We want to add a spraying drone to the range: a battery quadcopter for orchard growers and small spraying contractors, who buy through our farm dealers. Tractors are too heavy for their wet or steep plots, and knapsack spraying takes them all day. Plan on 600 a year. It's a mid-priced product: it has to earn its keep and be repairable at a dealer's bench, but nobody will pay for show.

It carries 15 L (15 kg) of spray mix and stays up for 9 minutes from a full tank, which it should empty in that one flight. Each pass should cover at least 3 m. Keep take-off mass under 40 kg. It travels in the back of a van, so folded it must fit in 950 x 800 x 850 mm, and one person has to fold and unfold it in the field without tools. It lands on rough ground and needs to clear 150 mm stubble with the tank full. Tank and battery should both lift out by hand, one for washing and one for charging.

Use the pack that the dealers already stock: 44.4 V, 16 Ah, 4.65 kg, 163 x 90 mm in plan, with a ledge on each short side to hang it by and its sockets facing down. Expect spray, dust, summer heat and a hose-down after every job, so nothing electrical can sit in the wet. The operator also needs to see ahead and hold height over the crop.

---

**1. What each rotor must lift**
- The craft comes to 21.15 kg with its battery, so 36.15 kg full. Hover takes 36.15 x 9.81 / 4 = 89 N a rotor.
- Rotors turn 2,900 rpm in hover and 4,200 at most: 89 x (4,200 / 2,900)² = 187 N, about twice the weight. Structure is sized for 210 N a rotor, to cover gusts.
- The landing case is 3 g on two feet: 36.15 x 9.81 x 3 / 2 = 532 N each.

**2. Large, slow propellers, because the battery is fixed**
- The pack holds 44.4 x 16 = 710 Wh. Four 864 mm discs need 2.8 kW ideally, and about 4.4 kW from the battery: 9.7 minutes.
- At the same efficiency, 610 mm propellers would need 4.4 x 864 / 610 = 6.2 kW and last 6.8 minutes.
- Rotors stand 1,102 mm apart across and 1,082 along, which leaves 218 mm between discs.

**3. Direct-drive motors**
- Hover needs 3.3 N m. At 110 rpm/V a motor gives 0.087 N m/A: 3.5 N m at its rated 40 A and 7 at 80 A. No reducer is needed, but the continuous margin is only 6%.
- Lift passes through the lower of two sealed 6901 bearings, whose static rating is well over 1 kN.

**4. Arms that fold past each other**
- An arm reaches 530 mm beyond its hinge. Straight down, it would hit the ground from its 474 mm height. Folded level, front and rear arms would overlap, since their hinges are only 427 mm apart along the craft.
- So each pin leans 25 degrees. Front arms swing back and up, rear arms forward and down, through 132 degrees into rubber-lined clips.
- A rigid 864 mm propeller is longer than two sides of the storage space, so the blades pivot.

**5. A fold with no play in flight**
- A latch alone would leave play that grows over 463 mm of arm. Here two half shells close round the tube, and an M48 x 3 sleeve draws a cone over both. Running 5 mm further takes up 0.5 mm of diameter as the cone wears.
- The root is die-cast A380, since its half shell carries the moment: an estimated 57 MPa, still to be tested. Leaf and sleeve are PA6-GF30.
- The arm is a 40 x 2 carbon tube. Even if it took the whole moment at its inner end, it would see 210 x 449 / 2,161 = 44 MPa.

**6. A box frame round two drop-in loads**
- An arm brings 210 x 497 = 104 N m to its corner. One 3 mm sheet, 74 mm wide there, would see 104,000 / 111 = 940 MPa. Two 1.5 mm plates 60 mm apart take it as a couple of 1.7 kN.
- Tank and battery pass through openings in the plates and hang on rubber pads, each under two sprung bolts. Acetal posts guide them.
- The tank's middle is 44 mm ahead of centre and the battery's 116 behind. If the rest balances, the centre of mass moves from 3 mm ahead when full to 26 behind when empty, which is small beside rotors 541 mm away.

**7. Blades**
- PA6-GF30 suits 4,800 blades a year. It is less stiff than carbon-filled nylon, so the sections are up to 6.3 mm thick, with the crest moved forward to a fifth of the chord outboard.
- Flutter is estimated at 5,900 rpm, but 4,900 when warm and wet, against 4,200 at most.
- A brass insert in each eye turns on a steel bush.

**8. One nozzle under each rotor**
- Four 110-015 nozzles give about 0.6 L/min each at 3 bar, so 15 L lasts 6.3 minutes. The pump gives up to 5 L/min.
- A boom would be one more thing to fold. The 8 mm hoses run inside the arms instead.

**9. Legs**
- Two bent loops of 25 x 1.2 mm 6061 tube are tied by crossbars. At the cross-drilled socket a landing straight down gives at most 532 x 95 / 390 = 130 MPa, against a yield near 240.
- The strainer is the lowest thing between them, 196 mm up.

**10. Current, leads and eyes**
- Hover draws 4,400 / 44.4 = 99 A, or 105 A once the pack sags to 42 V. The motors can take 160 A continuously and 320 at peak, so the anti-spark switch is rated 350 A.
- A sealed latching stop button on the top plate, beside the battery, opens that switch. Disarming by radio alone would leave the motors live while tank and battery are handled. The button's face lies 3 mm below the rim of its guard, since a branch that pressed it in flight would bring the craft down.
- Pressing it closes a contact, so a broken lead can't cut the power in flight. The lead's plug is sealed, since water across it would act like a press. The arms' lamps are fed through the same switch, and go out to show that it has opened.
- Leads and hose lie three loose turns round each other in every arm, which gives slack for the fold.
- The 44.4 V feed to the signal board alone has six-pole plugs, so no signal lead can take its place.
- A camera, an obstacle radar and a terrain radar face ahead and down.

**Making, at 600 a year**
- Plates: laser-cut 6061, anodised. Flat outlines need no tooling.
- Rails and bulkheads: one shared extrusion. Corner blocks, motor clamps and radar saddle: their own sections, sawn and drilled.
- Hinge roots: die-cast with draft, then bored, turned and reamed where they fit.
- Clips, leaves, sleeves, sockets, tees, trays and stems: moulded PA6-GF30 with even walls and draft.
- Covers: moulded ASA, for sunlight.
- Tank: rotationally moulded HDPE, 3 mm, with ribs and flutes against bulging.
- Motor base, rotor cap and shaft: turned. Hub and controller case: milled.
- Bought: motor kits, controllers, tubes, pump, flowmeter, nozzles, radars, camera, avionics, stop button, latches and battery.

**Assembly and service**
1. Bond stubs into corner blocks; screw blocks, rails and bulkheads to the bottom plate.
2. Fit trays, boards, pump, flowmeter and manifold, then the top plate.
3. Lower the battery socket and its switch, already wired, into the battery's bay. Plug the stop button's lead into the switch there, slide both aft, then screw on the button.
4. Bolt on the landing gear from below.
5. Bond and screw on the hinge roots, pin the arms and fit the sleeves.
6. Draw leads and hoses through the arms, slide on each power unit, pin and clamp it.
7. Test the directions of rotation before fitting balanced propellers.
8. Fit covers, tank and battery.

For service, a motor comes off with its lid and controller as one. Pump, flowmeter and camera drop out on one bracket.

**Check against the brief**
- 15 L and 15 kg: met as drawn, with about 15 L below the tank's roof, 0.4 more in neck and handle, and twice the full weight in thrust. Thick walls would eat into that, so the first mouldings are to be filled and measured.
- 9 minutes: hovering full throughout would take 660 of the pack's 710 Wh, with only 7% in reserve. Spraying from the start, 6.3 minutes at a mean 3.1 kW and 2.7 at 2.0 take about 420 Wh: met on paper. To be tested.
- Tank emptied in one flight: met, 6.3 minutes at 3 bar.
- 3 m pass: 1.08 + 2 x tan 55° x cos 45° = 3.1 m from 1 m up, with the fans at 45 degrees to the flight; to be tested in the downwash.
- Under 40 kg: met, 36.15 kg.
- Folded size: met, about 850 x 690 x 750 mm.
- Folding by one person without tools: missed, as it works on a clean craft only. Each sleeve takes five to six turns to leave its thread, which is slow; one stuck by dried spray needs a pin spanner, which misses the target. The sleeve needs wings that let a gloved hand free it; their length has to be found on sleeves caked with spray, and must clear the folded blades.
- 150 mm stubble: met, 196 mm under the strainer. Only the legs stand in it; their arches rise to about 120 mm.
- Rough landings: to be tested by drops.
- Tank and battery out by hand: met, with a handle on each and pull knobs on 5 N springs. The tank's hose coupling and level plug come off first.
- Stocked pack: its 163 x 90 mm passes the 166 x 93 opening. Its height, handle, slotted ledges, sockets and 20C rating are assumed; they must be checked on a dealer's pack, and socket, pads and latches drawn to suit.
- Spray, dust and hose-down: grommets and foam seals; to be tested. Missed at the motors, whose vents let spray onto the windings, and at the battery socket, whose pins are bare without the pack. Sealed windings and a socket cap aren't in the model yet.
- Summer heat: to be tested, above all blade flutter, fatigue of the nylon beside the blades' inserts, and motor temperature.
- View ahead and height over the crop: met by camera and terrain radar.
- Mid price: not costed; parts and labour have to be priced at 600 a year before release.
- Repair at a dealer's bench: met for propellers, power units, arms, legs and pump, which are screwed on. Leaf and tube are bonded, so they come as one spare, as do hinge root, stub and corner block.
- Dangers still open: the loss of one rotor brings the craft down. So the flight controller holds it inside a mapped plot, at most 10 m up and at 5 m/s, and stops all rotors once it tips past 60 degrees. If the tumble has added another 5 m/s by then, an estimate still to be tested, it falls for 1.4 s and lands 14 m on, or 21 m on down a 30-degree slope. People are kept out of the plot and of 30 m round it.
- Live rotors: the radio disarms the craft, the stop button then keeps the rotors still, and lifting out the battery isolates it. Nobody reaches between turning rotors for the button. The anti-spark switch can fail closed, so the battery must be out before anyone works on the craft. A short in the button's lead, or the end of a twig in its guard, would still cut the power in flight. That stays open: the switch has to ignore the button while it carries flight current.

**Stuck sleeves**
The sleeves' wings aren't in the model that follows yet, and they hold up its release.

design.py (build123d, millimetres) builds the pieces and their assembly, and ends with product, the parts list, where each made piece names the folder of its shop programs. Its other words: bodies: what moves as one, the first standing still; joins: how the copies of a body hold; joints: a tree, each at 0 in the pose drawn; stops: copies that meet at the end of a range; cables: drawn only; order: each copy with the way it comes from, and how far; show: about six seconds of the product at work; slings: cloth or cord fast to two bodies; carries: the load of its use; yearly: how many are made in a year; spec: the ratings, loads, sizes and flows of such a product; drives: what moves each axis; tools: tool points with their payload; balances: it walks, flies, swims or balances. Part 1 of 4:

FILE: design.py
"""Folding crop-spraying quadcopter, 15 L. The nose points to -y."""
import functools
import math
from collections import defaultdict, namedtuple

from build123d import *

# ---------------------------------------------------------------- arms and rotors
ARM_Z = 474                      # height of the arms' axes
ARM_SHIFT = 10                   # the arms' axes, at 45 degrees, cross the middle line this far to their side
BLOCK_IN, BLOCK_OUT, HINGE_AT, MOTOR_AT = 224, 268, 302, 765      # stations along an arm
TUBE_D, TUBE_WALL, TUBE_L, TUBE_FROM = 40, 2, 475, 14
STUB_D, STUB_BORE, STUB_L = 44, 36, 80
HINGE_ROLL = 25                  # the hinge pins lean: front arms fold back and up, rear arms forward and down
FOLD = math.degrees(math.atan2(1, -math.cos(math.radians(HINGE_ROLL))))      # a folded arm lies along the frame
PIN_OFF, PIN_D, EAR_R, EAR_T = 35, 8, 8.5, 4.5
ROOT_EAR, LEAF_EAR = 12.4, 7.5   # inner faces of the ears
ROOT_DRAFT, LEAF_DRAFT = 1.2, 0.55
BARREL_D, ROOT_SCREWS = 52, (-27, -14)
LOCK_D, LOCK_PITCH, LOCK_TURNS, LOCK_THREAD = 48, 3, 10, (70, 86)      # M48 x 3, and where the sleeve has it
RUN_OUT_D, RUN_OUT = 44, (63, 68)               # the groove behind the leaf's thread, which the sleeve's first turns run into
WEDGE_D, TAKE_UP = (51.4, 48.4), 5              # the sleeve draws the half shells together on this turned cone; running so far on takes up 0.5 of its diameter
SHELL_D, WEDGE_STOCK = 50.4, 0.4                # behind the cone; what mould and die leave on it for turning
LAP_FROM, LAP_TO, LEAF_END = 11, 60, 87         # the two half shells that the sleeve closes round
ROOT_BLEND, LEAF_BLEND = 6, 4                   # where each half shell leaves its ring
DOWEL_AT, DOWEL_D, DOWEL_L = 45, 4, 6           # clocks the tube in the leaf
END_BUSH_BORE, END_BUSH_L, END_BUSH_RIM = 32, 6, 3      # keeps the leads off the ends of stub and tube
SLEEVE_D, SLEEVE_FROM, SLEEVE_TO = 57, 32, 100
SLEEVE_RIBS, SLEEVE_RIB, SLEEVE_NOTCHES, SLEEVE_NOTCH = 6, (0.8, 6, 28), 8, (2.2, 7, 13)      # height or depth, width, length
SPANNER_HOLES, SPANNER_RIBS, SPANNER_HOLE = (40, 59), (150, 210), (3.5, 1.2)      # a pin spanner frees a sleeve that dried spray has stuck
SEAL_CORD, SEAL_GROOVE_D, SEAL_GROOVE = 2.5, TUBE_D + 4, (94.2, 97.5)      # in the sleeve; the cord is squeezed by a fifth against the tube

# ---------------------------------------------------------------- power unit: x along the arm from the motor's axis, z from the arm's axis
CLAMP_FROM, CLAMP_TO, CLAMP_D, CLAMP_TOP, CLAMP_FOOT = -48, 29, 48, 22, -32
CLAMP_BORE, CLAMP_HEAD, CLAMP_EAR, CLAMP_SLIT, CLAMP_SCREW_Z = TUBE_D + 0.04, 43, 12, 1.5, -26.5
CLAMP_SCREWS, CLAMP_WINDOWS, WINDOW_W, WINDOW_H = (-39, 12), (-26, 20), 7, 22
CLAMP_PEGS, PEG_HOLE = (-11, 5), 3.1      # two screws a side reach into the tube: they set the rotor upright and keep it there
CASE_FROM, CASE_TO, CASE_W, CASE_TOP, CASE_WALL, CASE_FLOOR = -80, 46, 56, 40, 2, 2.5
CASE_POSTS = [(x, y) for x in (CASE_FROM + 7, CASE_TO - 7) for y in (-22, 22)]      # a key passes the tube
CASE_SCREWS = [(x, y) for x in (-40, 8) for y in (-17.5, 17.5)]
ESC_FROM, ESC_TO, ESC_W, ESC_H = -68, -20, 48, 14                    # hangs on the lid, under the heat sink
ESC_SCREWS = [(-55, -20), (-55, 20)]
LEAD_AT, LEAD_HOLE, LEAD_GRIP = 9, 18, 9.5
PHASE_AT, PHASE_HOLE, PHASE_D, AIR_HOLE = 35, 11, 3.6, 14            # the windings' tails come down into the case's free bay
PLUG_Y, PLUG_Z, PLUG_SIZE, PLUG_NOSE, PLUG_PITCH = 14, 30.5, (19, 8, 14), (16, 6, 7), 6      # their three-pole plug, in the controller's end
LID_T = 5
SINK_L, SINK_W, SINK_H, SINK_FINS = 24, 32, 10, 6
BASE_Z = CASE_TOP + LID_T
BASE_D, BASE_T, BASE_BOSS, BASE_SCREW_R, BASE_NOTCHES = 90, 3, 52, 21, 18
BEARING_BORE, BEARING_D, BEARING_W = 12, 24, 6                       # 6901, sealed
BEARING_SEAT = BEARING_D - 0.01                                      # M7
LOW_BEARING, BASE_H, STATOR_SEAT, STATOR_Z = 4, 30, 32, 10           # over the base's underside
STATOR_D, STATOR_H, AIR_GAP, POLES, SLOTS = 94, 16, 0.4, 42, 36
BELL_D, YOKE_BORE, YOKE_Z, YOKE_H, BELL_TOP = 102, 99, 49, 29, 85
BELL_WEB, BELL_HUB, BELL_SPIGOT, BELL_VENTS, VENT_W, BELL_HOLES, BELL_HOLE_R, BELL_HOLE_D = 2.5, 9, 3, 16, 11, 6, 33, 20
PILOT_D, PILOT_H = 16, 3
HUB_L, HUB_W, HUB_T, HUB_BOSS_D, HUB_SCREW_R, STRAP_T = 96, 34, 6, 32, 11.5, 5
PIVOT_AT, EYE_D, EYE_T, BUSH_D, SHIM_D, SHIM_T = 34, 34, 12, 10, 20, 0.5
EYE_INSERT_D, EYE_COLLAR, EYE_KEY_D = 16, (27, 2), 3      # a brass sleeve is moulded into each solid eye, keyed through two holes in its collar; its ends bear on the shims
PIVOT_HOLE, PIVOT_SINK = 6.1, 13.6
WAVE_D, WAVE_FREE, WAVE_H, WAVE_SOLID = 15, 3.8, 2.5, 1.3      # a wave spring under each eye sets its friction, and presses it the way that thrust does
HUB_GAP = EYE_T + 2 * SHIM_T + WAVE_H
BLADE_STOP = 180 - math.degrees(math.asin((HUB_BOSS_D + EYE_D) / 2 / PIVOT_AT))      # the blade's neck meets the hub's boss
NECK_L, NECK_WEB, NECK_RIB = 40, 6, 3      # two ribs carry the eye's full height on into the neck
TRAILING_EDGE, ROOT_EDGES = 0.7, (5.6, 4.6, 2)      # it thickens toward the neck, so that no notch is left there
# Span, chord, leading edge, pitch angle, thickness, and where on the chord it is thickest. Full sections make the blade stiff in torsion and a forward crest
# brings its mass near the lift: it turns 4,200 rpm at most, and flutters above 5,900 (warm and wet, above 4,900).
BLADE_ROWS = [(20, 33, 16.5, 0, 5.2, 0.3), (NECK_L, 37, 18, 2, 5.6, 0.3), (64, 50, 21, 11, 6.2, 0.34), (98, 64, 26, 17, 6.3, 0.3), (150, 63, 25, 15, 6.3, 0.22),
              (220, 54, 21, 13, 6.3, 0.2), (300, 44, 17, 11, 5.7, 0.2), (360, 32, 12, 9, 3.9, 0.2), (384, 23, 8, 8, 2.6, 0.2), (398, 12, 2, 8, 1.6, 0.2)]
LAMP_L, LAMP_D, LAMP_WALL, LAMP_BOARD_D, LAMP_POST, LAMP_POST_Z = 38, 43.6, 2, 34, 12, 16
LAMP_SCREWS = [(-17, 18), (17, 18), (-6.5, CLAMP_SCREW_Z - 1), (6.5, CLAMP_SCREW_Z - 1)]
LAMP_BOSS = 25
NOZZLE_AT, STEM_L, STEM_D, STEM_FLANGE, STEM_RINGS, STEM_LUGS = -13, 94, 19, 4, (80, 89), (36, 64)
STEM_SCREWS = [(x, y) for x in (-14, 14) for y in (-6, 6)]
FORK_L, CHEEK_T, CHEEK_APEX, CHEEK_R, STEM_DRAFT = 40, 2.6, 30, 9, 0.7      # the stem hangs between two cheeks
FORK_PIVOT = (15, 4, 1)      # how far down, diameter and depth; fork and stem are one moulding
NOZZLE_L, VALVE_Z, VALVE_FLUTES, CAP_H = 50, 27, 8, 20

# ---------------------------------------------------------------- frame
FRAME_H, PLATE_T = 60, 1.5
KEEL, DECK = ARM_Z - FRAME_H / 2, ARM_Z + FRAME_H / 2 + PLATE_T      # upper faces of the two plates
BELLY = KEEL - PLATE_T
BLOCK_W, BLOCK_WALL, BLOCK_FRONT = 74, 4, 10
BLOCK_SCREWS = [(s, side) for s in (232, 257) for side in (-27, 27)]
STUB_LOCK = BLOCK_OUT - BLOCK_FRONT / 2
RAIL_X, RAIL_L, RAIL_SCREWS = 175, 276, (-120, -40, 40, 120)
CHANNEL_W, CHANNEL_WALL, LAND_AT, LAND_W, LAND_T = 23, 2, 18, 10, 6.5
BULKHEAD_L, BULKHEAD_SCREW, BULKHEAD_WAYS, WAY_D = 290, 36, (-88, -34, 34, 88), 32
CLIP_Y, CLIP_T, CLIP_WALL, CLIP_WEB, CLIP_BORE, CLIP_R, CLIP_MOUTH = 92, 22, 2.6, 2.5, 50, 33, 17
CLIP_SCREWS, CLIP_FOOT, CLIP_WINDOW = (-15, 15), 4, 15      # a window for each nut
ANTENNA_AT, ANTENNA_BASE_D, ANTENNA_BASE_H, ANTENNA_D, ANTENNA_H = 252, 28, 24, 22, 44
WHIP_AT, WHIP_D, WHIP_L, WHIP_BASE = (251, -5), 6, 131, (10, 12)      # the radio's two aerials hang under the front corners
COAX_WAY, COAX_WAY_D = (214, -10), 8

# ---------------------------------------------------------------- landing gear
LEG_D, LEG_WALL, LEG_BEND = 25, 1.2, 50
LEG_SPLAY, LEG_RAKE = 13, 18     # outward; forward and back
FOOT_D, FOOT_BORE, FOOT_L, FOOT_Y, FOOT_RIBS = 38, LEG_D - 1, 44, 246, 5
ARCH_FOOT, ARCH_TOP, ARCH_H = 182, 122, 102
SOCKET_L, SOCKET_D, SOCKET_FLANGE, SOCKET_SCREW, SOCKET_SEAT, SOCKET_BOLT = 42, 32, 4.5, 24, 7, 28
LIMITER_D, LIMITER_HEAD = 8, (13, 1.5)      # a flanged steel sleeve takes each socket screw's preload past the nylon
BAR_Z, BAR_D, BAR_WALL, BAR_SHORT = 271, 18, 1, 19
TEE_D, TEE_L, TEE_BRANCH_D, TEE_BRANCH_L, TEE_BOLT, TEE_SEAM = 30, 32, 23, 46, 32, 0.6
TEE_COLLAR_D, TEE_COLLAR_L = 25, 7
RADAR_W, RADAR_H, RADAR_TOP, RADAR_BOX = 104, 72, 295, (64, 64, 20)
SADDLE_L, SADDLE_W, SADDLE_T, SADDLE_SLIT = 44, 38, 13, 1.5
SADDLE_SCREWS = [(x, z) for x in (-13, 13) for z in (-14, 14)]
RADAR_SCREWS = [(x, z) for x in (-27, 27) for z in (-27, 27)]
SHELF_Z, SHELF_W, SHELF_L, SHELF_RELIEF = 239, 36, 60, 2      # the terrain radar hangs by its back under this tongue of the plate, its radome lower than all metal near it
TERRAIN_Y, TERRAIN_SCREWS = 38, [(x, y) for x in (-11, 11) for y in (33, 53)]

# ---------------------------------------------------------------- tank and battery
TANK_Y, TANK_DEPTH, TANK_W, SHOULDER_W, TANK_R, TANK_WALL = -44, 194, 254, 336, 26, 3
TANK_FLOOR, TANK_TOP, PAD_T = 238, 567, 3
SHOULDER_Z = DECK + PAD_T
FRONT_RIB, FLUTE_W = 10, 34
BACK_RIBS, BACK_RIB = (285, 345, 405, 465), (196, 36, 12)      # heights, and length, width and depth of the beads that keep the rear wall from bulging
NECK_X, NECK_Z, NECK_TILT, NECK_D, NECK_H, NECK_PITCH = 143, 596, 26, 114, 24, 4      # where the cap's rim lies
NECK_ROOT, RING_FOOT, RING_FLANGE_D, RING_FLANGE_T, RING_BORE, RING_SPIGOT, RING_THREAD = 64, -7, 122, 4, 82, 4, 4      # the thread ends at RING_THREAD
HANDLE_PATH, HANDLE_D, TANK_BLEND, MOUTH_D = [(-130, 550), (-97, 617), (26, 617), (100, 571)], 34, 3, 88
OUTLET_X, OUTLET_D, OUTLET_TURN = 85, 20, -45
SUMP_R, SUMP_FLOOR, DRAIN_D = 40, TANK_FLOOR - 22, 16
CAP_D, CAP_WALL, CAP_RIBS, CAP_DOME, GASKET_T, VENT_AT = 122, 3, 12, 8, 2.5, (26, 18)
CAP_CROSS_RIB = (78, 3, 2.5)
CAP_BORE, CAP_THREAD = 116, (5, 19)      # M116 x 4
TETHER_W, TETHER_T, TETHER_TURN, TETHER_REACH, TETHER_LOW = 20, 2, 152, 90, -28      # the strap: the way that it leaves the cap, and how far out and down its slack hangs
TETHER_BOW, TETHER_LOOP, TETHER_KNEE = 25, 5, 6      # inner radii: over the cap's rim, at the bottom, and back to the neck
CAP_GROOVE_D, NECK_GROOVE_D, GROOVE_W, CAP_LIP, TETHER_RING = 105, 111, 3, 2, 7.5      # its two rings lie in these grooves
TETHER_BORES = (CAP_GROOVE_D + 1, NECK_GROOVE_D - 0.6)      # the cap turns freely in one, and the other grips the neck
PADS = [(side * 143, TANK_Y + y) for side in (-1, 1) for y in (-52, 52)]
BATTERY_Y, BATTERY_SIZE, BATTERY_Z = 116, (163, 90, 224), 300      # 12S 16 Ah
LEDGE_AT, LEDGE_SIZE = 92, (18, 36, 12)      # the battery hangs by two ledges on rubber pads
DOCK_Y, DOCK_FLANGE, DOCK_BODY, DOCK_SCREW = 177, (76, 26, 3), (44, 18, 16), 32      # it slides into a notch from the battery's bay, with its leads on
DOCK_PINS, DOCK_PIN_D, DOCK_PIN_H, DOCK_GAP = (-12, 12), 8, 18, 2.5      # the pins float by 1 mm and carry no load
STOP_AT, STOP_FLANGE, STOP_SCREW, STOP_GUARD, STOP_BODY = (122, 160), (48, 30, 3), 19, (24, 28, 12), (16, 22)      # the guard's bore lets a gloved fingertip in
GUIDE_D, GUIDE_PEG, GUIDE_X, TANK_PLAY, BATTERY_PLAY = 14, 6, 72, 3.7, 0.3      # posts between the plates guide tank and battery, and keep them off the plates' edges
TANK_GAP, BATTERY_GAP = 5.5, 1.5      # to those edges
LATCH_SIZE, LATCH_FLANGE, LATCH_SCREWS = (36, 16, 23), (36, 3), [(13, -13), (13, 13)]
BOLT_W, BOLT_H, BOLT_AXIS, BOLT_STROKE = 8, 12, 14.5, 12
BOLT_BEVEL, BOLT_PLAY = (8, 11), 1      # long and high: at 54 degrees it can't lock itself; what a shot bolt has over a seated load
BOLT_BITE = 5.5      # over the battery's ledge, whose edge so lands 2.5 inside the bevel
BATTERY_LATCH = (BATTERY_SIZE[0] / 2 + LEDGE_SIZE[0] - BOLT_BITE + BOLT_STROKE, BATTERY_Y)
TANK_LATCH, GROOVE_DEPTH, GROOVE_H = (TANK_W / 2 + TANK_GAP, -16), 10, 11      # the tank's bolts catch in a groove in each side
SHEET_T, SHEET_R = 2, 2

# ---------------------------------------------------------------- covers: z over the bottom plate
COVER_WALL, COVER_DRAFT, COVER_EDGE = 2.2, 2, 10
NOSE_Y, NOSE_BACK, TAIL_BACK, SKIRT_END = -336, -146, -192, -229
COVER_PLAN = [(112, NOSE_Y, 30), (142, -304, 60), (175, SKIRT_END + 6, 30)]
SKIRT_LOW, SKIRT_HIGH, SKIRT_RAMP, COVER_RIM = 3, 24, (-318, -290), DECK - KEEL + 3.5
ROOF = [[(62, NOSE_Y, 72), (115, NOSE_Y, 66), (62, -236, 124)], [(62, -236, 124), (172, -236, 92), (62, -145, 124)], [(122, -326, 66), (176, -225, 76), (146, -250, 98)]]
RIDGE = [[(0, NOSE_Y, 107), (43, NOSE_Y, 107), (43, -237, 156)], [(0, -237, 156), (43, -237, 156), (43, -145, 153)],
         [(64, NOSE_Y, 72), (44, NOSE_Y, 107), (44, -237, 156)], [(44, -237, 156), (52, -145, 156), (64, -237, 121)]]
TAIL_ROOF = 106
PANEL_W, PANEL_TOP, PANEL_R = 90, 93, 14
TRAY_WALL, TRAY_H, TRAY_CHAMFER, TRAY_BACK, TRAY_BOSS_H, POST_H = 2.2, 28, 14, -236, 13, 56
TRAY_GAP, TAPE_W, TAPE_T = 1.8, 5, 3                     # foam tape between tray and skirt
RIM_SEAL_W, RIM_SEAL_T = 6, 5
CORNER_SEAL = [(144, -206, 1), (144, -218, 1), (148, -238, 1), (166, -238, 1), (169.7, SKIRT_END, 1), (151, -206, 1)]
COVER_POSTS = [(-95, -296), (95, -296)]
COVER_BOSSES = [(-118, -205), (118, -205)]
TRAY_SCREWS = [(x, -258) for x in (-116, -BULKHEAD_SCREW, BULKHEAD_SCREW, 116)]
BOARD_Y, BOARD_SIZE, BOARD_Z, BOARD_T = -277, (140, 66), 17, {"Signal board": 2, "Power board": 3}
BOARD_SCREWS = [(x, y) for x in (-64, 64) for y in (-27, 27)]
BRACKET_W, BRACKET_FROM, BRACKET_TO, BRACKET_SIDE, BRACKET_FRONT = 212, -272, -150, 28, 44
CAMERA_Z, CAMERA_SIZE, CAMERA_SCREW = 413, (106, 28, 42), 24
PUMP_X, PORT_Y, PORT_Z = 77, -248, 404
UNIT_SCREWS = [(x, y) for x in (-16, 16) for y in (-196, -162)]      # pump and flowmeter
MANIFOLD_Y, MANIFOLD_SIZE, MANIFOLD_PORTS, MANIFOLD_SCREW = -176, (30, 36, 44), (18, 35), 13
BELLY_WAY, BELLY_WAY_D = (34, -194), 22
SWITCH_Y, SWITCH_SCREW = 184, 27
GLANDS = {"Bulkhead grommet": [(0, 0, 3), (5, 5, 3), (5, -5, 3), (-5, -5, 3), (-5, 5, 3)], "Blind grommet": [],      # split rubber plugs: across, up and diameter of each lead's hole
          "Throttle grommet": [(-4, 6, 3), (4, 6, 3), (0, -2, 3), (0, -9, 2)], "Main lead grommet": [(-5, -6, 8), (5, -6, 8)],
          "Arm lead grommet": [(-4, -4, 4.5), (4, -4, 4.5), (-4, 4, 4.5), (4, 4, 4.5), (0, -10, 3)]}
GLAND_SQUEEZE = 0.9      # a side: the hole closes the plug's splits on the leads
WAY_GLANDS = {-1: ("Throttle grommet", "Blind grommet", "Bulkhead grommet", "Throttle grommet"), 1: ("Arm lead grommet", "Main lead grommet", "Main lead grommet", "Arm lead grommet")}

PITCH = {2.5: 0.45, 3: 0.5, 4: 0.7, 5: 0.8, 6: 1, 8: 1.25, 10: 1, 12: 1}      # M10 and M12 are fine threads
CLEAR = {3: 3.4, 4: 4.5, 5: 5.5, 6: 6.6}
X, Y, Z = Vector(1, 0, 0), Vector(0, 1, 0), Vector(0, 0, 1)
UP, DOWN = (Align.CENTER, Align.CENTER, Align.MIN), (Align.CENTER, Align.CENTER, Align.MAX)
CUT = Mode.SUBTRACT


def sin(a):
    return math.sin(math.radians(a))


def cos(a):
    return math.cos(math.radians(a))


def tan(a):
    return math.tan(math.radians(a))


def on_circle(r, count, first=0):
    return [(r * cos(first + 360 * k / count), r * sin(first + 360 * k / count)) for k in range(count)]


def corner(s, side=0, sx=1, sy=-1):
    """The point s along an arm and so far to its side, in plan."""
    return sx * (ARM_SHIFT + (s + side) * cos(45)), sy * (s - side) * cos(45)


def both_sides(points):
    """A half outline at +x, and its mirror image."""
    return [*points, *((-p[0], *p[1:]) for p in reversed(points))]


def rounded_path(points, closed=True):
    """Lines and arcs through (place, corner radius) pairs."""
    spots = []
    for k, (p, r) in enumerate(points):
        if r and (closed or 0 < k < len(points) - 1):
            a, b = (points[k - 1][0] - p).normalized(), (points[(k + 1) % len(points)][0] - p).normalized()
            half = a.get_angle(b) / 2
            spots.append((p + a * (r / tan(half)), p + (a + b).normalized() * (r / sin(half) - r), p + b * (r / tan(half))))
        else:
            spots.append((p,))
    edges = []
    for k, spot in enumerate(spots):
        if len(spot) == 3:
            edges.append(Edge.make_three_point_arc(*spot))
        if (closed or k < len(spots) - 1) and (spot[-1] - spots[(k + 1) % len(spots)][0]).length > 1e-6:
            edges.append(Edge.make_line(spot[-1], spots[(k + 1) % len(spots)][0]))
    return Wire(edges)


def outline(points, plane=Plane.XY, inset=0):
    """A face from corners (x, y) or (x, y, radius), facing the way of its plane; inset moves all its sides in."""
    if sum(p[0] * q[1] - q[0] * p[1] for p, q in zip(points, [*points[1:], points[0]])) < 0:
        points = points[::-1]
    spots, corners = [Vector(p[0], p[1]) for p in points], []
    for k, p in enumerate(points):
        a, b = Z.cross(spots[k] - spots[k - 1]).normalized(), Z.cross(spots[(k + 1) % len(spots)] - spots[k]).normalized()
        r = max(p[2] - inset * math.copysign(1, a.cross(b).Z), 0.5) if len(p) > 2 and p[2] else 0
        corners.append((spots[k] + (a + b) * (inset / (1 + a.dot(b))), r))
    face = Face(rounded_path(corners))
    return plane.location * (face if face.normal_at().Z > 0 else -face)


def oblong(w, h, r=0, x=0, y=0):
    return [(x + i * w / 2, y + j * h / 2, r) for i, j in ((-1, -1), (1, -1), (1, 1), (-1, 1))]


def lathe(profile):
    """Revolves (radius, z) corners about Z."""
    revolve(outline(profile, Plane.XZ), Axis.Z)


def rod(a, b, d, d_end=None):
    a, b = Vector(a), Vector(b)
    plane = Plane(a, z_dir=b - a)
    return Solid.make_cylinder(d / 2, (b - a).length, plane) if d_end in (None, d) else Solid.make_cone(d / 2, d_end / 2, (b - a).length, plane)


Drilled = namedtuple("Drilled", "at along d depth tap sink", defaults=(0, 0))      # tap: length of thread; sink: diameter of the countersink


def drill(holes, points=True):
    """Drills, taps and countersinks the piece that is being built."""
    tools = []
    for h in holes:
        at, along = Vector(h.at), Vector(h.along).normalized()
        core = h.d - PITCH[h.d] if h.tap else h.d
        tools.append(rod(at, at + along * h.depth, core))
        if points:
            tools.append(rod(at + along * h.depth, at + along * (h.depth + core / 2 / tan(59)), core, 0))
        if h.tap:
            tools.append(rod(at, at + along * h.tap, h.d))
        if h.sink:
            tools.append(rod(at, at + along * (h.sink - 1) / 2, h.sink, 1))
    add(tools, mode=CUT)


def through(spots, d, top, depth, **more):
    return [Drilled((x, y, top), -Z, d, depth, **more) for x, y in spots]


def thread(d, at, along, length, male=False, pitch=None):
    return {"male": male, "d": d, "pitch": pitch or PITCH[d], "from": tuple(Vector(at)), "to": tuple(Vector(at) + Vector(along) * length)}


def threads_of(holes):
    return [thread(h.d, h.at, h.along, h.tap) for h in holes if h.tap]


def bent(points, width, plane, t=SHEET_T, r=SHEET_R):
    """A strip folded at right angles along the middle line through points, width across the plane."""
    spots = [Vector(*p) for p in points]
    ways = [(b - a).normalized() for a, b in zip(spots, spots[1:])]
    sides = []
    for side in (1, -1):
        row = []
        for k, p in enumerate(spots):
            near = ways[max(k - 1, 0):k + 1]
            q = p + sum((Z.cross(w) for w in near), Vector()) * (side * t / 2)
            row.append((q.X, q.Y, 0 if len(near) == 1 else r if side * near[0].cross(near[1]).Z > 0 else r + t))
        sides.append(row)
    return Solid.extrude(outline(sides[0] + sides[1][::-1], plane.offset(-width / 2)), plane.z_dir * width)


# ---------------------------------------------------------------- landing gear
LEG_OUT = Vector(tan(LEG_SPLAY), -tan(LEG_RAKE)).normalized()            # the front right leg, in plan
LEG_LEAN = math.degrees(math.atan(math.hypot(tan(LEG_SPLAY), tan(LEG_RAKE))))
LEG_TOP = Vector(*corner(*BLOCK_SCREWS[2]), BELLY) - Z.cross(LEG_OUT) * SOCKET_SCREW
LEG_WAY = LEG_OUT * sin(LEG_LEAN) - Z * cos(LEG_LEAN)
LEG_SCREW = LEG_TOP - Z.cross(LEG_OUT) * SOCKET_SCREW                    # the socket's second screw goes into the bulkhead
BULKHEAD_Y = -LEG_SCREW.Y - LAND_AT


def on_leg(z):
    return LEG_TOP + LEG_WAY * ((BELLY - z) / cos(LEG_LEAN))


HEEL, TEE_AT = on_leg(FOOT_D / 2), on_leg(BAR_Z)
LEG_PLANE = Plane((HEEL.X, 0, HEEL.Z), x_dir=Y, z_dir=(cos(LEG_SPLAY), 0, sin(LEG_SPLAY)))      # of the right loop
LEG_HALF = [LEG_PLANE.to_local_coords(LEG_TOP + LEG_WAY * SOCKET_SEAT), LEG_PLANE.to_local_coords(HEEL), Vector(-ARCH_FOOT, 0), Vector(-ARCH_TOP, ARCH_H)]
LEG_POINTS = [*(Vector(p.X, p.Y) for p in LEG_HALF), *(Vector(-p.X, p.Y) for p in reversed(LEG_HALF))]
SOCKET_ACROSS = LEG_OUT * cos(LEG_LEAN) + Z * sin(LEG_LEAN)
TEE_ACROSS = LEG_WAY.cross(X).normalized()
TEE_ANGLE = math.degrees(math.asin(LEG_WAY.X))
BAR_L = 2 * round(TEE_AT.X - BAR_SHORT)


def leg_holes():
    holes = []
    for at, way in ((LEG_TOP + LEG_WAY * SOCKET_BOLT, SOCKET_ACROSS), (TEE_AT, TEE_ACROSS)):
        a, b = (LEG_PLANE.to_local_coords(at + way * (k * LEG_D / 2)) for k in (1, -1))
        holes += [Drilled((end * a.X, a.Y, a.Z), (end * (b - a).X, (b - a).Y, (b - a).Z), CLEAR[4], LEG_D + 1) for end in (1, -1)]
    return holes


def make_leg_loop():
    path = rounded_path([(p, LEG_BEND) for p in LEG_POINTS], closed=False)
    with BuildPart() as leg:
        with BuildSketch(Plane(LEG_POINTS[0], z_dir=LEG_POINTS[1] - LEG_POINTS[0])):
            Circle(LEG_D / 2)
            Circle(LEG_D / 2 - LEG_WALL, mode=CUT)
        sweep(path=path)
        drill(leg_holes())
    return leg.part


SOCKET_FACE = Plane((0, 0, 0), x_dir=Y, z_dir=(sin(LEG_LEAN), 0, cos(LEG_LEAN)))      # bears on the bottom plate; Z is the leg's axis
SOCKET_HOLES = [*(Drilled((0, y, 0), -SOCKET_FACE.z_dir, LIMITER_D, SOCKET_FLANGE + 1) for y in (-SOCKET_SCREW, SOCKET_SCREW)),
                Drilled((SOCKET_D / 2 + 0.5, 0, -SOCKET_BOLT), -X, CLEAR[4], SOCKET_D + 2)]


def make_leg_socket(drilled=True):
    with BuildPart() as socket:
        extrude(outline([(-19, -10, 14), (-8, -SOCKET_SCREW - 9, 7), (8, -SOCKET_SCREW - 9, 7), (19, -10, 14), (19, 10, 14), (8, SOCKET_SCREW + 9, 7), (-8, SOCKET_SCREW + 9, 7), (-19, 10, 14)], Plane.YX.offset(-10).rotated((0, 0, 90))), 26, taper=1.5)
        split(bisect_by=SOCKET_FACE.offset(-SOCKET_FLANGE))
        add(rod((0, 0, 8), (0, 0, -SOCKET_L), SOCKET_D + 1, SOCKET_D - 0.4))
        split(bisect_by=SOCKET_FACE, keep=Keep.BOTTOM)
        add([rod((0, 0, -SOCKET_SEAT), (0, 0, -SOCKET_L), LEG_D + 0.1, LEG_D + 0.8), rod((0, 0, -SOCKET_SEAT), (0, 0, 9), LEG_D - 2, LEG_D - 2.4)], mode=CUT)
        if drilled:
            drill(SOCKET_HOLES)
    return socket.part


LIMITER_SHANK = LIMITER_D + 0.06


def make_socket_sleeve():
    bore, r, (head, t) = CLEAR[5] / 2, LIMITER_SHANK / 2, LIMITER_HEAD
    with BuildPart() as sleeve:
        lathe([(bore, -SOCKET_FLANGE), (r - 0.2, -SOCKET_FLANGE), (r, 0.6 - SOCKET_FLANGE), (r, 0), (head / 2, 0), (head / 2, t), (bore, t)])
    return sleeve.part


TEE_BRANCH = Vector(cos(TEE_ANGLE), 0, sin(TEE_ANGLE))      # Z is up the leg


def tee_room(wall):
    """The two tubes, and that wall round them."""
    return [rod((0, 0, -TEE_L), (0, 0, TEE_L), LEG_D + 2 * wall), rod((0, 0, 0), TEE_BRANCH * (TEE_BRANCH_L + 10), BAR_D + 2 * wall)]


def make_tee_half_right():
    seam = Plane.ZX.offset(TEE_SEAM / 2)
    with BuildPart() as half:
        for way, start, end, d in ((Z, -TEE_L / 2, TEE_L / 2, TEE_D), (TEE_BRANCH, 0, TEE_BRANCH_L - 1, TEE_BRANCH_D), (TEE_BRANCH, TEE_BRANCH_L - TEE_COLLAR_L, TEE_BRANCH_L, TEE_COLLAR_D)):
            ends = Solid.extrude_taper(outline(oblong(end - start, 2 * d, x=(start + end) / 2), Plane(seam.origin, way, Y)), Y * d, 1)
            add(rod(way * start, way * end, d) & ends)
        add(tee_room(0.06), mode=CUT)
        add([rod(spot, spot + Y * TEE_D, CLEAR[4]) for spot in (Vector(), TEE_BRANCH * TEE_BOLT)], mode=CUT)
    return half.part


def make_tee_half_left():
    with BuildPart() as half:
        add(make_tee_half_right())
        mirror(about=Plane.XZ, mode=Mode.REPLACE)
    return half.part


BAR_HOLES = [Drilled((0, BAR_D / 2, end * (TEE_AT.X - TEE_BOLT)), -Y, CLEAR[4], BAR_D + 1) for end in (-1, 1)]


def make_crossbar():
    with BuildPart() as bar:
        Cylinder(BAR_D / 2, BAR_L)
        Cylinder(BAR_D / 2 - BAR_WALL, BAR_L, mode=CUT)
        drill(BAR_HOLES)
    return bar.part


def make_foot():
    pitch, r = (FOOT_L + 3) / FOOT_RIBS, FOOT_D / 2
    ribs = [p for k in range(FOOT_RIBS) for z in [k * pitch - FOOT_L / 2] for p in ((r - 2.5, z), (r, z + 1.2), (r, z + pitch - 4.2), (r - 2.5, z + pitch - 3))]
    with BuildPart() as foot:
        lathe([(FOOT_BORE / 2, FOOT_L / 2), (FOOT_BORE / 2, -FOOT_L / 2), *ribs])
    return foot.part


SADDLE_HOLES = [hole for z, y in SADDLE_SCREWS for hole in (Drilled((SADDLE_T, y, z), -X, CLEAR[4], SADDLE_T), Drilled((-SADDLE_T, y, z), X, 4, SADDLE_T + 4, SADDLE_T + 2))]


def saddle_section(slit=SADDLE_SLIT):
    with BuildSketch() as section:
        RectangleRounded(2 * SADDLE_T, SADDLE_W, 2)
        Circle(BAR_D / 2 + 0.02, mode=CUT)
        if slit:
            add(outline(oblong(slit, SADDLE_W, y=SADDLE_W / 2)), mode=CUT)
    return section.face()


def make_radar_saddle():
    with BuildPart() as saddle:
        extrude(saddle_section(), SADDLE_L / 2, both=True)
        drill(SADDLE_HOLES)
    return saddle.part


RADAR_MID = RADAR_TOP - RADAR_H / 2 - BAR_Z      # the plate's origin is on its back, level with the crossbar
RADAR_CORNERS = [(x, RADAR_MID + z) for x in (-45, 45) for z in (-22, 0, 27)]
RADAR_FOOT_HOLES, RADAR_LEAD, RADAR_LEAD_D = [(-38, -31), (38, -31)], (-25, -22), 8
SHELF_BEND = SHELF_Z - BAR_Z + SHEET_T + SHEET_R      # where the tongue leaves the plate


def make_radar_plate():
    shelf = SHELF_Z - BAR_Z + SHEET_T / 2
    with BuildPart() as plate:
        extrude(outline(oblong(RADAR_W, RADAR_H, 6, y=RADAR_MID), Plane.XZ), SHEET_T)
        extrude(outline(oblong(SHELF_W + 2 * SHELF_RELIEF, RADAR_H, 1, y=SHELF_BEND + 2 - RADAR_H / 2), Plane.XZ), SHEET_T, mode=CUT)
        add(bent([(-SHEET_T / 2, 0), (-SHEET_T / 2, shelf), (SHELF_L, shelf)], SHELF_W, Plane.YZ))
        drill([Drilled((x, 0, z), -Y, CLEAR[4], SHEET_T) for x, z in SADDLE_SCREWS + RADAR_CORNERS], False)
        drill([Drilled((x, 0, RADAR_MID + z), -Y, CLEAR[3], SHEET_T) for x, z in RADAR_SCREWS + RADAR_FOOT_HOLES], False)
        drill([Drilled((RADAR_LEAD[0], 0, RADAR_LEAD[1]), -Y, RADAR_LEAD_D, SHEET_T), *through(TERRAIN_SCREWS, CLEAR[3], shelf + SHEET_T / 2, SHEET_T)], False)
    return plate.part


# ---------------------------------------------------------------- frame
CORNERS = {"front right": (1, -1), "front left": (-1, -1), "rear right": (1, 1), "rear left": (-1, 1)}
RAIL_SPOTS = [(side * (RAIL_X - LAND_AT), y) for side in (-1, 1) for y in RAIL_SCREWS]
BLOCK_SPOTS = [corner(*spot, *c) for c in CORNERS.values() for spot in BLOCK_SCREWS]


def both_ends(spots):
    return [*spots, *((-x, -y) for x, y in spots)]


def plate_face(end, holes):
    """A frame plate: end is its front edge at +x; holes are (spots, diameter)."""
    quarter = [*end, (*corner(BLOCK_OUT, -BLOCK_W / 2), 0), (*corner(BLOCK_OUT, BLOCK_W / 2), 3), (RAIL_X, corner(BLOCK_IN, BLOCK_W / 2)[1] + corner(BLOCK_IN, BLOCK_W / 2)[0] - RAIL_X, 10)]
    with BuildSketch() as plate:
        add(outline(both_sides([*quarter, *((x, -y, r) for x, y, r in reversed(quarter))])))
        add(outline(oblong(TANK_W + 2 * TANK_GAP, TANK_DEPTH + 2 * TANK_GAP, TANK_R + TANK_GAP, y=TANK_Y)), mode=CUT)
        add(outline(oblong(BATTERY_SIZE[0] + 2 * BATTERY_GAP, BATTERY_SIZE[1] + 2 * BATTERY_GAP, 6, y=BATTERY_Y)), mode=CUT)
        for spots, d in [*holes, (guide_spots(), GUIDE_PEG)]:
            with Locations(*spots):
                Circle(d / 2, mode=CUT)
    return plate.face()


BULKHEAD_SPOTS = both_ends([(x, LEG_SCREW.Y) for x in (-BULKHEAD_SCREW, BULKHEAD_SCREW)])
LEG_SPOTS = both_ends([(x, LEG_SCREW.Y) for x in (-LEG_SCREW.X, LEG_SCREW.X)])


LATCHES = {f"{load} latch {side}": Plane((sx * x, y, z), x_dir=X * sx, z_dir=way).location      # X draws the bolt back, Z leaves the plate
           for load, (x, y), z, way in (("tank", TANK_LATCH, BELLY, -Z), ("battery", BATTERY_LATCH, DECK, Z)) for side, sx in (("right", 1), ("left", -1))}
DOCK_SPOTS = [(-DOCK_SCREW, DOCK_Y), (DOCK_SCREW, DOCK_Y)]
STOP_SPOTS = [(STOP_AT[0] + side * STOP_SCREW, STOP_AT[1]) for side in (-1, 1)]
WHIP_SPOTS, COAX_SPOTS = ([corner(*spot, side) for side in (1, -1)] for spot in (WHIP_AT, COAX_WAY))
CLINCH_HOLE = 5.4


def latch_spots(load):
    return [tuple((place * Pos(*spot)).position)[:2] for name, place in LATCHES.items() if name.startswith(load) for spot in LATCH_SCREWS]


def guide_spots():
    """The middle pair stands between tank and battery, and guides both."""
    tank, battery = GUIDE_D / 2 + TANK_PLAY, GUIDE_D / 2 + BATTERY_PLAY
    return both_sides([(GUIDE_X, TANK_Y - TANK_DEPTH / 2 - tank), (TANK_W / 2 + tank, TANK_Y), (BATTERY_SIZE[0] / 2 + battery, BATTERY_Y),
                       *((GUIDE_X, BATTERY_Y + end * (BATTERY_SIZE[1] / 2 + battery)) for end in (-1, 1))])


def make_top_plate():
    edge, past = -BULKHEAD_Y - CHANNEL_W, SKIRT_END + 4      # each corner reaches out to the cover's skirt, over the corner seal
    with BuildPart() as plate:
        extrude(plate_face([(165, edge, 2), (167, past, 1), (corner(BLOCK_OUT, -BLOCK_W / 2)[0], past, 2)], [
            (BLOCK_SPOTS + LEG_SPOTS + [corner(ANTENNA_AT, 0, side, -1) for side in (-1, 1)], CLEAR[5]),
            (RAIL_SPOTS + BULKHEAD_SPOTS + both_ends(COVER_BOSSES), CLEAR[4]), (DOCK_SPOTS + STOP_SPOTS + latch_spots("battery"), CLINCH_HOLE), ([STOP_AT], STOP_BODY[0] + 1)]), PLATE_T)
        side, mouth = DOCK_BODY[0] / 2 + 1, BATTERY_Y + BATTERY_SIZE[1] / 2
        extrude(outline(both_sides([(side + 4, mouth), (side, mouth + 4, 2), (side, DOCK_Y + DOCK_BODY[1] / 2 + 1, 4)])), PLATE_T, mode=CUT)      # the battery socket's notch
    return plate.part


PUMP_SPOTS = [(side * PUMP_X + x, y) for side in (1, -1) for x, y in UNIT_SCREWS]
MANIFOLD_SPOTS = [(0, MANIFOLD_Y + side * MANIFOLD_SCREW) for side in (-1, 1)]


def make_bottom_plate():
    with BuildPart() as plate:
        extrude(plate_face([(128, BRACKET_FROM + 2, 12)], [
            (BLOCK_SPOTS + LEG_SPOTS, CLEAR[5]),
            (RAIL_SPOTS + BULKHEAD_SPOTS + MANIFOLD_SPOTS + both_ends(TRAY_SCREWS) + [corner(STUB_LOCK, 0, *c) for c in CORNERS.values()]
             + [(-SWITCH_SCREW, SWITCH_Y), (SWITCH_SCREW, SWITCH_Y)], CLEAR[4]), (WHIP_SPOTS + latch_spots("tank"), CLINCH_HOLE), (COAX_SPOTS, COAX_WAY_D),
            (both_ends(COVER_BOSSES) + PUMP_SPOTS, 10), ([(0, MANIFOLD_Y)], 16), ([BELLY_WAY], BELLY_WAY_D)]), PLATE_T)      # driver and screw heads, water inlet, leads
    return plate.part


GUIDE_PROFILE = [(GUIDE_PEG - 0.7, PLATE_T - 0.1), (GUIDE_PEG - 0.1, PLATE_T - 0.4), (GUIDE_PEG - 0.1, 0), (GUIDE_D - 3, 0), (GUIDE_D, -5)]      # diameter, and height over the shoulder


def make_guide_post():
    end = [(d / 2, FRAME_H / 2 + z) for d, z in [(0, GUIDE_PROFILE[0][1]), *GUIDE_PROFILE]]
    with BuildPart() as post:
        lathe([*end, *((r, -z) for r, z in reversed(end))])
    return post.part


def block_section():
    """Extruded upright; x along the arm from the block's inner face."""
    length = BLOCK_OUT - BLOCK_IN
    with BuildSketch() as room:
        add(outline(oblong(length - BLOCK_WALL - 1 - BLOCK_FRONT, BLOCK_W - 2 * BLOCK_WALL, x=(length + BLOCK_WALL + 1 - BLOCK_FRONT) / 2)))
        for s, side in BLOCK_SCREWS:
            with Locations((s - BLOCK_IN + math.copysign(2, s - BLOCK_IN - length / 2), side + math.copysign(2, side))):
                RectangleRounded(15, 15, 4, mode=CUT)
    with BuildSketch() as section:
        add(outline(oblong(length, BLOCK_W, 3, x=length / 2)))
        add(room.sketch, mode=CUT)
    return section.face()


BLOCK_HOLES = [*(Drilled((s - BLOCK_IN, side, end * FRAME_H / 2), -Z * end, 5, 17, 14) for s, side in BLOCK_SCREWS for end in (-1, 1)),
               Drilled((STUB_LOCK - BLOCK_IN, 0, -FRAME_H / 2), Z, CLEAR[4], 10)]
STUB_SEAT = STUB_D + 0.1      # bond line


def make_corner_block():
    with BuildPart() as block:
        extrude(block_section(), FRAME_H / 2, both=True)
        add(rod((0, 0, 0), (BLOCK_OUT - BLOCK_IN, 0, 0), STUB_SEAT), mode=CUT)
        add(rod((BLOCK_OUT - BLOCK_IN - 0.5, 0, 0), (BLOCK_OUT - BLOCK_IN, 0, 0), STUB_SEAT, STUB_SEAT + 1), mode=CUT)
        drill(BLOCK_HOLES)
    return block.part


def channel_section():
    """Web on x = 0; each flange ends in a land for the plates' screws."""
    h = FRAME_H / 2
    half = [(0, h, 1), (CHANNEL_W, h, 0.5), (CHANNEL_W, h - LAND_T, 1), (CHANNEL_W - LAND_W, h - LAND_T, 1), (CHANNEL_W - LAND_W, h - CHANNEL_WALL, 1), (CHANNEL_WALL, h - CHANNEL_WALL, 2)]
    return outline([*half, *((x, -y, r) for x, y, r in reversed(half))])


def land_holes(stations, d):
    return [Drilled((LAND_AT, end * FRAME_H / 2, z), -Y * end, d, LAND_T + 4, LAND_T + 2) for z in stations for end in (-1, 1)]


RAIL_HOLES = [*land_holes(RAIL_SCREWS, 4), *(Drilled((0, y, end * CLIP_Y), X, CLEAR[4], CHANNEL_WALL + 1) for y in CLIP_SCREWS for end in (-1, 1))]
BULKHEAD_HOLES = [*land_holes((-BULKHEAD_SCREW, BULKHEAD_SCREW), 4), *land_holes((-LEG_SCREW.X, LEG_SCREW.X), 5)]


def make_side_rail():
    with BuildPart() as rail:
        extrude(channel_section(), RAIL_L / 2, both=True)
        drill(RAIL_HOLES)
    return rail.part


def make_bulkhead():
    with BuildPart() as bulkhead:
        extrude(channel_section(), BULKHEAD_L / 2, both=True)
        add([rod((0, 0, z), (CHANNEL_WALL, 0, z), WAY_D) for z in BULKHEAD_WAYS], mode=CUT)
        drill(BULKHEAD_HOLES)
    return bulkhead.part


def hinge_plane(sx, sy):
    """Z along the arm, X toward the side that it folds to, Y along the pin."""
    return Plane((*corner(HINGE_AT, 0, sx, sy), ARM_Z), x_dir=Vector(sx, -sy).normalized() * cos(HINGE_ROLL) - Z * (sy * sin(HINGE_ROLL)), z_dir=(sx, sy, 0))


def stowed():
    """Where the folded tube crosses its clip, from the rail's middle: outward and up."""
    hinge = hinge_plane(1, -1)
    start = hinge.from_local_coords((PIN_OFF * (1 - cos(FOLD)), 0, PIN_OFF * sin(FOLD)))
    way = hinge.x_dir * sin(FOLD) + hinge.z_dir * cos(FOLD)
    at = start + way * ((CLIP_Y - start.Y) / way.Y)
    return at.X - RAIL_X, at.Z - ARM_Z, math.degrees(math.asin(way.Z))


JAW_X, JAW_Y, STOWED_SLOPE = stowed()
JAW = Plane((JAW_X, JAW_Y, 0)).rotated((0, 0, CLIP_MOUTH))      # the mouth faces the way that the tube comes in
CLIP_EDGE = [(0, -27), (26, -27, 8), (42, 12, 40), (JAW_X - 6, JAW_Y - CLIP_R - 4, 10), (JAW_X + 13, JAW_Y - CLIP_R + 2, 5), (JAW_X + 13, JAW_Y, 0), (JAW_X + 7, JAW_Y + CLIP_R + 1, 4), (JAW_X - 31, JAW_Y + CLIP_R + 1, 16), (0, 22, 0)]
CLIP_HOLES = [Drilled((0, y, 0), X, CLEAR[4], CLIP_FOOT + 1) for y in CLIP_SCREWS]


def clip_face(inset=0):
    with BuildSketch() as face:
        add(outline(CLIP_EDGE, inset=inset))
        with Locations((JAW_X, JAW_Y)):
            Circle(CLIP_BORE / 2 + inset, mode=CUT)
        add(outline(oblong(40, CLIP_BORE + 2 * inset, x=20), JAW), mode=CUT)      # the slanting tube passes the jaws, and only the liner's lips hold it
    return face.faces().sort_by(SortBy.AREA)[-1]


def clip_cells():
    """A lattice of ribs on a middle web."""
    with BuildSketch() as pockets:
        add(clip_face(CLIP_WALL))
        with Locations(*((0, y) for y in CLIP_SCREWS)):
            Rectangle(2 * (CLIP_FOOT + CLIP_WINDOW + CLIP_WALL), CLIP_WINDOW + 2 * CLIP_WALL, mode=CUT)
        for k in range(5):
            with Locations((27 + 17 * k, 38 + 23 * k)):
                Rectangle(130, 2.2, rotation=88, mode=CUT)
                Rectangle(130, 2.2, rotation=22, mode=CUT)
    return [f for f in pockets.faces() if f.area / f.outer_wire().length > 0.9]


def make_arm_clip(drilled=True):
    with BuildPart() as clip:
        extrude(clip_face(), CLIP_T / 2, taper=0.7)
        for cell in clip_cells():
            extrude(Pos(0, 0, CLIP_T / 2) * -cell, (CLIP_T - CLIP_WEB) / 2, taper=0.7, mode=CUT)
        extrude([outline(oblong(CLIP_WINDOW, CLIP_WINDOW, 1.5, CLIP_FOOT + CLIP_WINDOW / 2, y)) for y in CLIP_SCREWS], CLIP_T / 2, taper=-0.7, mode=CUT)
        mirror(about=Plane.XY)
        if drilled:
            drill(CLIP_HOLES)
    return clip.part


LINER_L, LINER_LIP = 16, 37

def make_clip_liner():
    waist = TUBE_D / 2
    flare = waist + 1.1 + LINER_L / 2 * tan(STOWED_SLOPE)
    with BuildPart() as liner:
        lathe([(CLIP_BORE / 2, 0), (CLIP_BORE / 2 + 0.1, LINER_L / 2), (flare, LINER_L / 2), (waist, 0), (flare, -LINER_L / 2), (CLIP_BORE / 2 + 0.1, -LINER_L / 2)])
        extrude(outline([(0, -LINER_LIP / 2), (10, -LINER_LIP / 2), (10.5, -CLIP_BORE / 2), (40, -CLIP_BORE / 2), (40, CLIP_BORE / 2), (10.5, CLIP_BORE / 2), (10, LINER_LIP / 2), (0, LINER_LIP / 2)]), LINER_L, both=True, mode=CUT)
    return liner.part


ANTENNA_HOLES = [Drilled((0, 0, 0), Z, 5, 11, 8), Drilled((0, 0, ANTENNA_BASE_H), -Z, 12, 11, 9), Drilled((-ANTENNA_BASE_D / 2, 0, 14), X, 4, 10)]


def make_antenna_base():
    with BuildPart() as base:
        lathe([(0, 0), (ANTENNA_BASE_D / 2, 0), (ANTENNA_BASE_D / 2, ANTENNA_BASE_H - 1.5), (ANTENNA_BASE_D / 2 - 1.5, ANTENNA_BASE_H), (0, ANTENNA_BASE_H)])
        drill(ANTENNA_HOLES)
    return base.part


# ---------------------------------------------------------------- folding joint: Z along the arm from the pin, X toward the pin
STUB_FROM = BLOCK_IN - HINGE_AT
ROOT_FROM, STUB_TO = BLOCK_OUT - HINGE_AT, STUB_FROM + STUB_L
ROOT_SPOTS = [(Vector(x, y), z) for x, y in on_circle(1, 4) for z in ROOT_SCREWS]
STUB_HOLES = [Drilled(way * (STUB_D / 2) + Z * z, -way, 4, 8, 6) for way, z in [*ROOT_SPOTS, *((Vector(cos(a), sin(a)), STUB_LOCK - HINGE_AT) for a in (90 - HINGE_ROLL, HINGE_ROLL - 90))]]
PIN_REACH = ROOT_EAR + EAR_T
ROOT_HOLES = [*(Drilled(way * (BARREL_D / 2) + Z * z, -way, CLEAR[4], 5) for way, z in ROOT_SPOTS), Drilled((PIN_OFF, PIN_REACH + 0.5, 0), -Y, PIN_D, 2 * PIN_REACH + 2)]
LEAF_HOLES = [Drilled((PIN_OFF, ROOT_EAR, 0), -Y, PIN_D, 2 * ROOT_EAR + 1),      # of the dowel's two holes, each arm uses the one that lies level
              *(Drilled(way * (WEDGE_D[0] / 2) + Z * DOWEL_AT, -way, DOWEL_D, 7) for way in (Vector(cos(a), sin(a)) for a in (-HINGE_ROLL, HINGE_ROLL)))]
SIDE_VIEW = Plane((0, 0, 0), x_dir=X, z_dir=-Y)      # x across the arm, y along it


def make_arm_stub():
    r, bore = STUB_D / 2, STUB_BORE / 2
    with BuildPart() as stub:
        lathe([(bore + 0.5, STUB_FROM), (r - 0.5, STUB_FROM), (r, STUB_FROM + 0.5), (r, STUB_TO - 0.5), (r - 0.5, STUB_TO), (bore + 0.5, STUB_TO), (bore, STUB_TO - 0.5), (bore, STUB_FROM + 0.5)])
        drill(STUB_HOLES)
    return stub.part


def ears(shape, inner, draft):
    """Two cheeks with that side view, which thin toward the pin by their draft."""
    with BuildPart() as pair:
        extrude(outline(shape, SIDE_VIEW), PIN_REACH + 1, both=True)
        cheek = [(x, y + side * (x - PIN_OFF) * tan(draft)) for x, y, side in ((10, inner, 1), (46, inner, 1), (46, inner + EAR_T, -1), (10, inner + EAR_T, -1))]
        extrude([outline([(x, side * y) for x, y in cheek]) for side in (-1, 1)], 40, both=True, mode=Mode.INTERSECT)
    return pair.part


ROOT_RING, TONGUE_BORE, LEAF_BORE = LAP_FROM - 0.3, TUBE_D + 0.2, TUBE_D + 0.1


ROOT_LAP = [(0, LAP_FROM - 0.4, ROOT_BLEND), (30, LAP_FROM - 1.4), (30, LAP_TO + 5), (-30, LAP_TO + 5), (-30, LAP_TO - 1), (0, LAP_TO - 0.1, LEAF_BLEND + 0.5)]      # what each leaves free for the other
LEAF_LAP = [(0, LAP_FROM + 0.8, ROOT_BLEND), (0, LAP_TO + 0.1, LEAF_BLEND), (-30, LAP_TO + 1), (-30, 0), (30, 0), (30, LAP_FROM)]


def root_bore(cast=True):
    """The stub's seat is cored small, and bored."""
    seat = [rod((0, 0, ROOT_FROM), (0, 0, STUB_TO), STUB_SEAT - 0.5, STUB_SEAT - 2.3)] if cast else [
        rod((0, 0, ROOT_FROM), (0, 0, STUB_TO), STUB_SEAT), rod((0, 0, ROOT_FROM), (0, 0, ROOT_FROM + 0.5), STUB_SEAT + 1, STUB_SEAT)]
    return [*seat, rod((0, 0, STUB_TO), (0, 0, ROOT_RING), TONGUE_BORE + 0.5, TONGUE_BORE)]


def shell_mouth(bore, side, start, end):
    """Keeps a half shell's blends from closing over the tube."""
    return Solid.extrude(outline([(0, -bore / 2), (side * 8, -bore / 2 - 0.3), (side * 8, bore / 2 + 0.3), (0, bore / 2)], Plane.XY.offset(start)), Z * (end - start))


def wedge(stock=0):
    """The lock's cone as (radius, z): a raised band on each half shell."""
    foot, big, small = SLEEVE_FROM - 4, WEDGE_D[0] / 2 + stock, WEDGE_D[1] / 2 + stock
    return [(SHELL_D / 2, foot), (big, foot + 3 * (big - SHELL_D / 2)), (big, SLEEVE_FROM), (small, LAP_TO)]


def make_hinge_root(cast=False):
    """Die-cast: its half shell takes the arm's whole moment, 57 MPa at full thrust."""
    top, waist = PIN_OFF + EAR_R, TONGUE_BORE / 2 + 4.5
    with BuildPart() as root:
        lathe([(0, ROOT_FROM), (BARREL_D / 2, ROOT_FROM), (BARREL_D / 2, STUB_TO), (waist, STUB_TO + 4), (waist, LAP_FROM), (SHELL_D / 2, LAP_FROM + 6), *wedge(WEDGE_STOCK * cast), (0, LAP_TO)])
        add(ears([(14, -27), (top, -EAR_R + 2, EAR_R), (top, EAR_R, EAR_R), (14, EAR_R + 0.7)], ROOT_EAR, ROOT_DRAFT))
        add([*root_bore(cast), rod((0, 0, ROOT_RING), (0, 0, LAP_TO), TONGUE_BORE), shell_mouth(TONGUE_BORE, 1, ROOT_RING, LAP_TO)], mode=CUT)
        extrude(outline(ROOT_LAP, SIDE_VIEW), 30, both=True, mode=CUT)
        if not cast:
            drill(ROOT_HOLES)
    return root.part


def leaf_bore():
    return rod((0, 0, LAP_TO), (0, 0, LEAF_END), LEAF_BORE, LEAF_BORE + 0.65)


def make_hinge_leaf(moulded=False):
    top, heel, r = PIN_OFF + EAR_R, PIN_OFF - EAR_R + 0.3, LOCK_D / 2
    end = [(WEDGE_D[1] / 2 + WEDGE_STOCK, LEAF_END)] if moulded else [      # cone, groove and thread are turned after moulding
        (WEDGE_D[1] / 2, RUN_OUT[0]), *((RUN_OUT_D / 2, z) for z in RUN_OUT), (r, RUN_OUT[1]), (r, LEAF_END - 1), (r - 1, LEAF_END)]
    with BuildPart() as leaf:
        lathe([(0, LAP_FROM), (SHELL_D / 2, LAP_FROM), *wedge(WEDGE_STOCK * moulded), *end, (0, LEAF_END)])
        extrude(outline(LEAF_LAP, SIDE_VIEW), 30, both=True, mode=CUT)
        add(ears([(14, SLEEVE_FROM - TAKE_UP), (top, SLEEVE_FROM - TAKE_UP - 1, 14), (top, -EAR_R, EAR_R - 0.2), (heel, -EAR_R, EAR_R - 0.2), (heel, LAP_FROM, 1), (14, LAP_FROM + 0.3)], LEAF_EAR, LEAF_DRAFT))
        add([rod((0, 0, 0), (0, 0, LAP_TO), LEAF_BORE), shell_mouth(LEAF_BORE, -1, 0, LAP_TO), leaf_bore()], mode=CUT)
        if not moulded:
            drill(LEAF_HOLES)
    return leaf.part


SLEEVE_STOP, SLEEVE_CONE = LEAF_END + TAKE_UP, [d + 0.02 for d in WEDGE_D]
SLEEVE_HOLES = [Drilled(way * (SLEEVE_D / 2 + SLEEVE_RIB[0]) + Z * z, -way, *SPANNER_HOLE) for way in (Vector(cos(a), sin(a)) for a in SPANNER_RIBS) for z in SPANNER_HOLES]


def make_lock_sleeve(moulded=False):
    r, bore, (mouth, throat) = SLEEVE_D / 2, LOCK_D / 2, (d / 2 for d in SLEEVE_CONE)
    if moulded:      # cone, thread and the seal's groove are cut afterwards
        inside = [(bore - 2.1, SLEEVE_STOP), (bore - 1.7, LOCK_THREAD[0]), (bore - 0.1, LOCK_THREAD[0] - 2), (bore + 0.3, SLEEVE_FROM)]
    else:
        inside = [(bore, SLEEVE_STOP), (bore, LOCK_THREAD[0] - 1), (throat, LOCK_THREAD[0] - 1 - throat + bore), (throat, LAP_TO), (mouth - 0.02, SLEEVE_FROM + 0.5), (mouth + 0.5, SLEEVE_FROM)]
    with BuildPart() as sleeve:
        lathe([(r - 0.6, SLEEVE_FROM), (r, SLEEVE_FROM + 3), (r - 0.1, SLEEVE_FROM + 8), (r - 0.6, SLEEVE_TO - 16, 20), (r - 3.2, SLEEVE_TO, 1),
               (TUBE_D / 2 + 0.6, SLEEVE_TO), (TUBE_D / 2 + 0.7, SLEEVE_STOP), *inside])
        with BuildSketch(Plane.XY.offset(SLEEVE_FROM + 3)):      # grip
            with PolarLocations(r - 0.5, SLEEVE_RIBS, 180 / SLEEVE_RIBS):
                RectangleRounded(2 * SLEEVE_RIB[0] + 1, SLEEVE_RIB[1], 1.2)
        extrude(amount=SLEEVE_RIB[2], taper=0.6)
        with BuildSketch(Plane.XY.offset(SLEEVE_TO - SLEEVE_NOTCH[2])):
            with PolarLocations(r, SLEEVE_NOTCHES):
                RectangleRounded(2 * SLEEVE_NOTCH[0], SLEEVE_NOTCH[1], 1.5)
        extrude(amount=SLEEVE_NOTCH[2], taper=-1, mode=CUT)
        if not moulded:
            add(rod(*(Z * z for z in SEAL_GROOVE), SEAL_GROOVE_D), mode=CUT)
            drill(SLEEVE_HOLES)
    return sleeve.part


PIN_L, PIN_HEAD = 2 * PIN_REACH + 0.4, (13, 3)
PIN_HOLES = [Drilled((0, 0, -PIN_L), Z, 5, 14, 11)]


def make_hinge_pin():
    r = PIN_D / 2 - 0.03
    with BuildPart() as pin:
        lathe([(0, -PIN_L), (r - 0.4, -PIN_L), (r, -PIN_L + 0.4), (r, 0), (PIN_HEAD[0] / 2, 0), (PIN_HEAD[0] / 2, PIN_HEAD[1] - 0.6), (PIN_HEAD[0] / 2 - 0.6, PIN_HEAD[1]), (0, PIN_HEAD[1])])
        drill(PIN_HOLES)
    return pin.part


def ring(bore, d, h):
    with BuildPart() as part:
        Cylinder(d / 2, h, align=UP)
        Cylinder(bore / 2, h, align=UP, mode=CUT)
    return part.part


PIN_SPACER = (8.4, 12, 2 * LEAF_EAR - 0.4)


def make_hinge_spacer():
    return ring(*PIN_SPACER)


def make_arm_tube():
    start = HINGE_AT + TUBE_FROM - MOTOR_AT
    with BuildPart() as tube:
        add(rod((start, 0, 0), (start + TUBE_L, 0, 0), TUBE_D))
        add(rod((start, 0, 0), (start + TUBE_L, 0, 0), TUBE_D - 2 * TUBE_WALL), mode=CUT)
        with BuildSketch():      # open to the end, so that the power unit slides on with its leads and their grommet
            SlotCenterPoint((CLAMP_TO, 0), (LEAD_AT, 0), LEAD_HOLE + 1)
        extrude(amount=TUBE_D, mode=CUT)
        add(rod((NOZZLE_AT - 1, 0, 0), (NOZZLE_AT - 1, 0, -TUBE_D), 14), mode=CUT)
        add([rod((x, -TUBE_D, 0), (x, TUBE_D, 0), d) for x, d in ((HINGE_AT + DOWEL_AT - MOTOR_AT, DOWEL_D), *((x, PEG_HOLE) for x in CLAMP_PEGS))], mode=CUT)      # drilled in one jig
    return tube.part
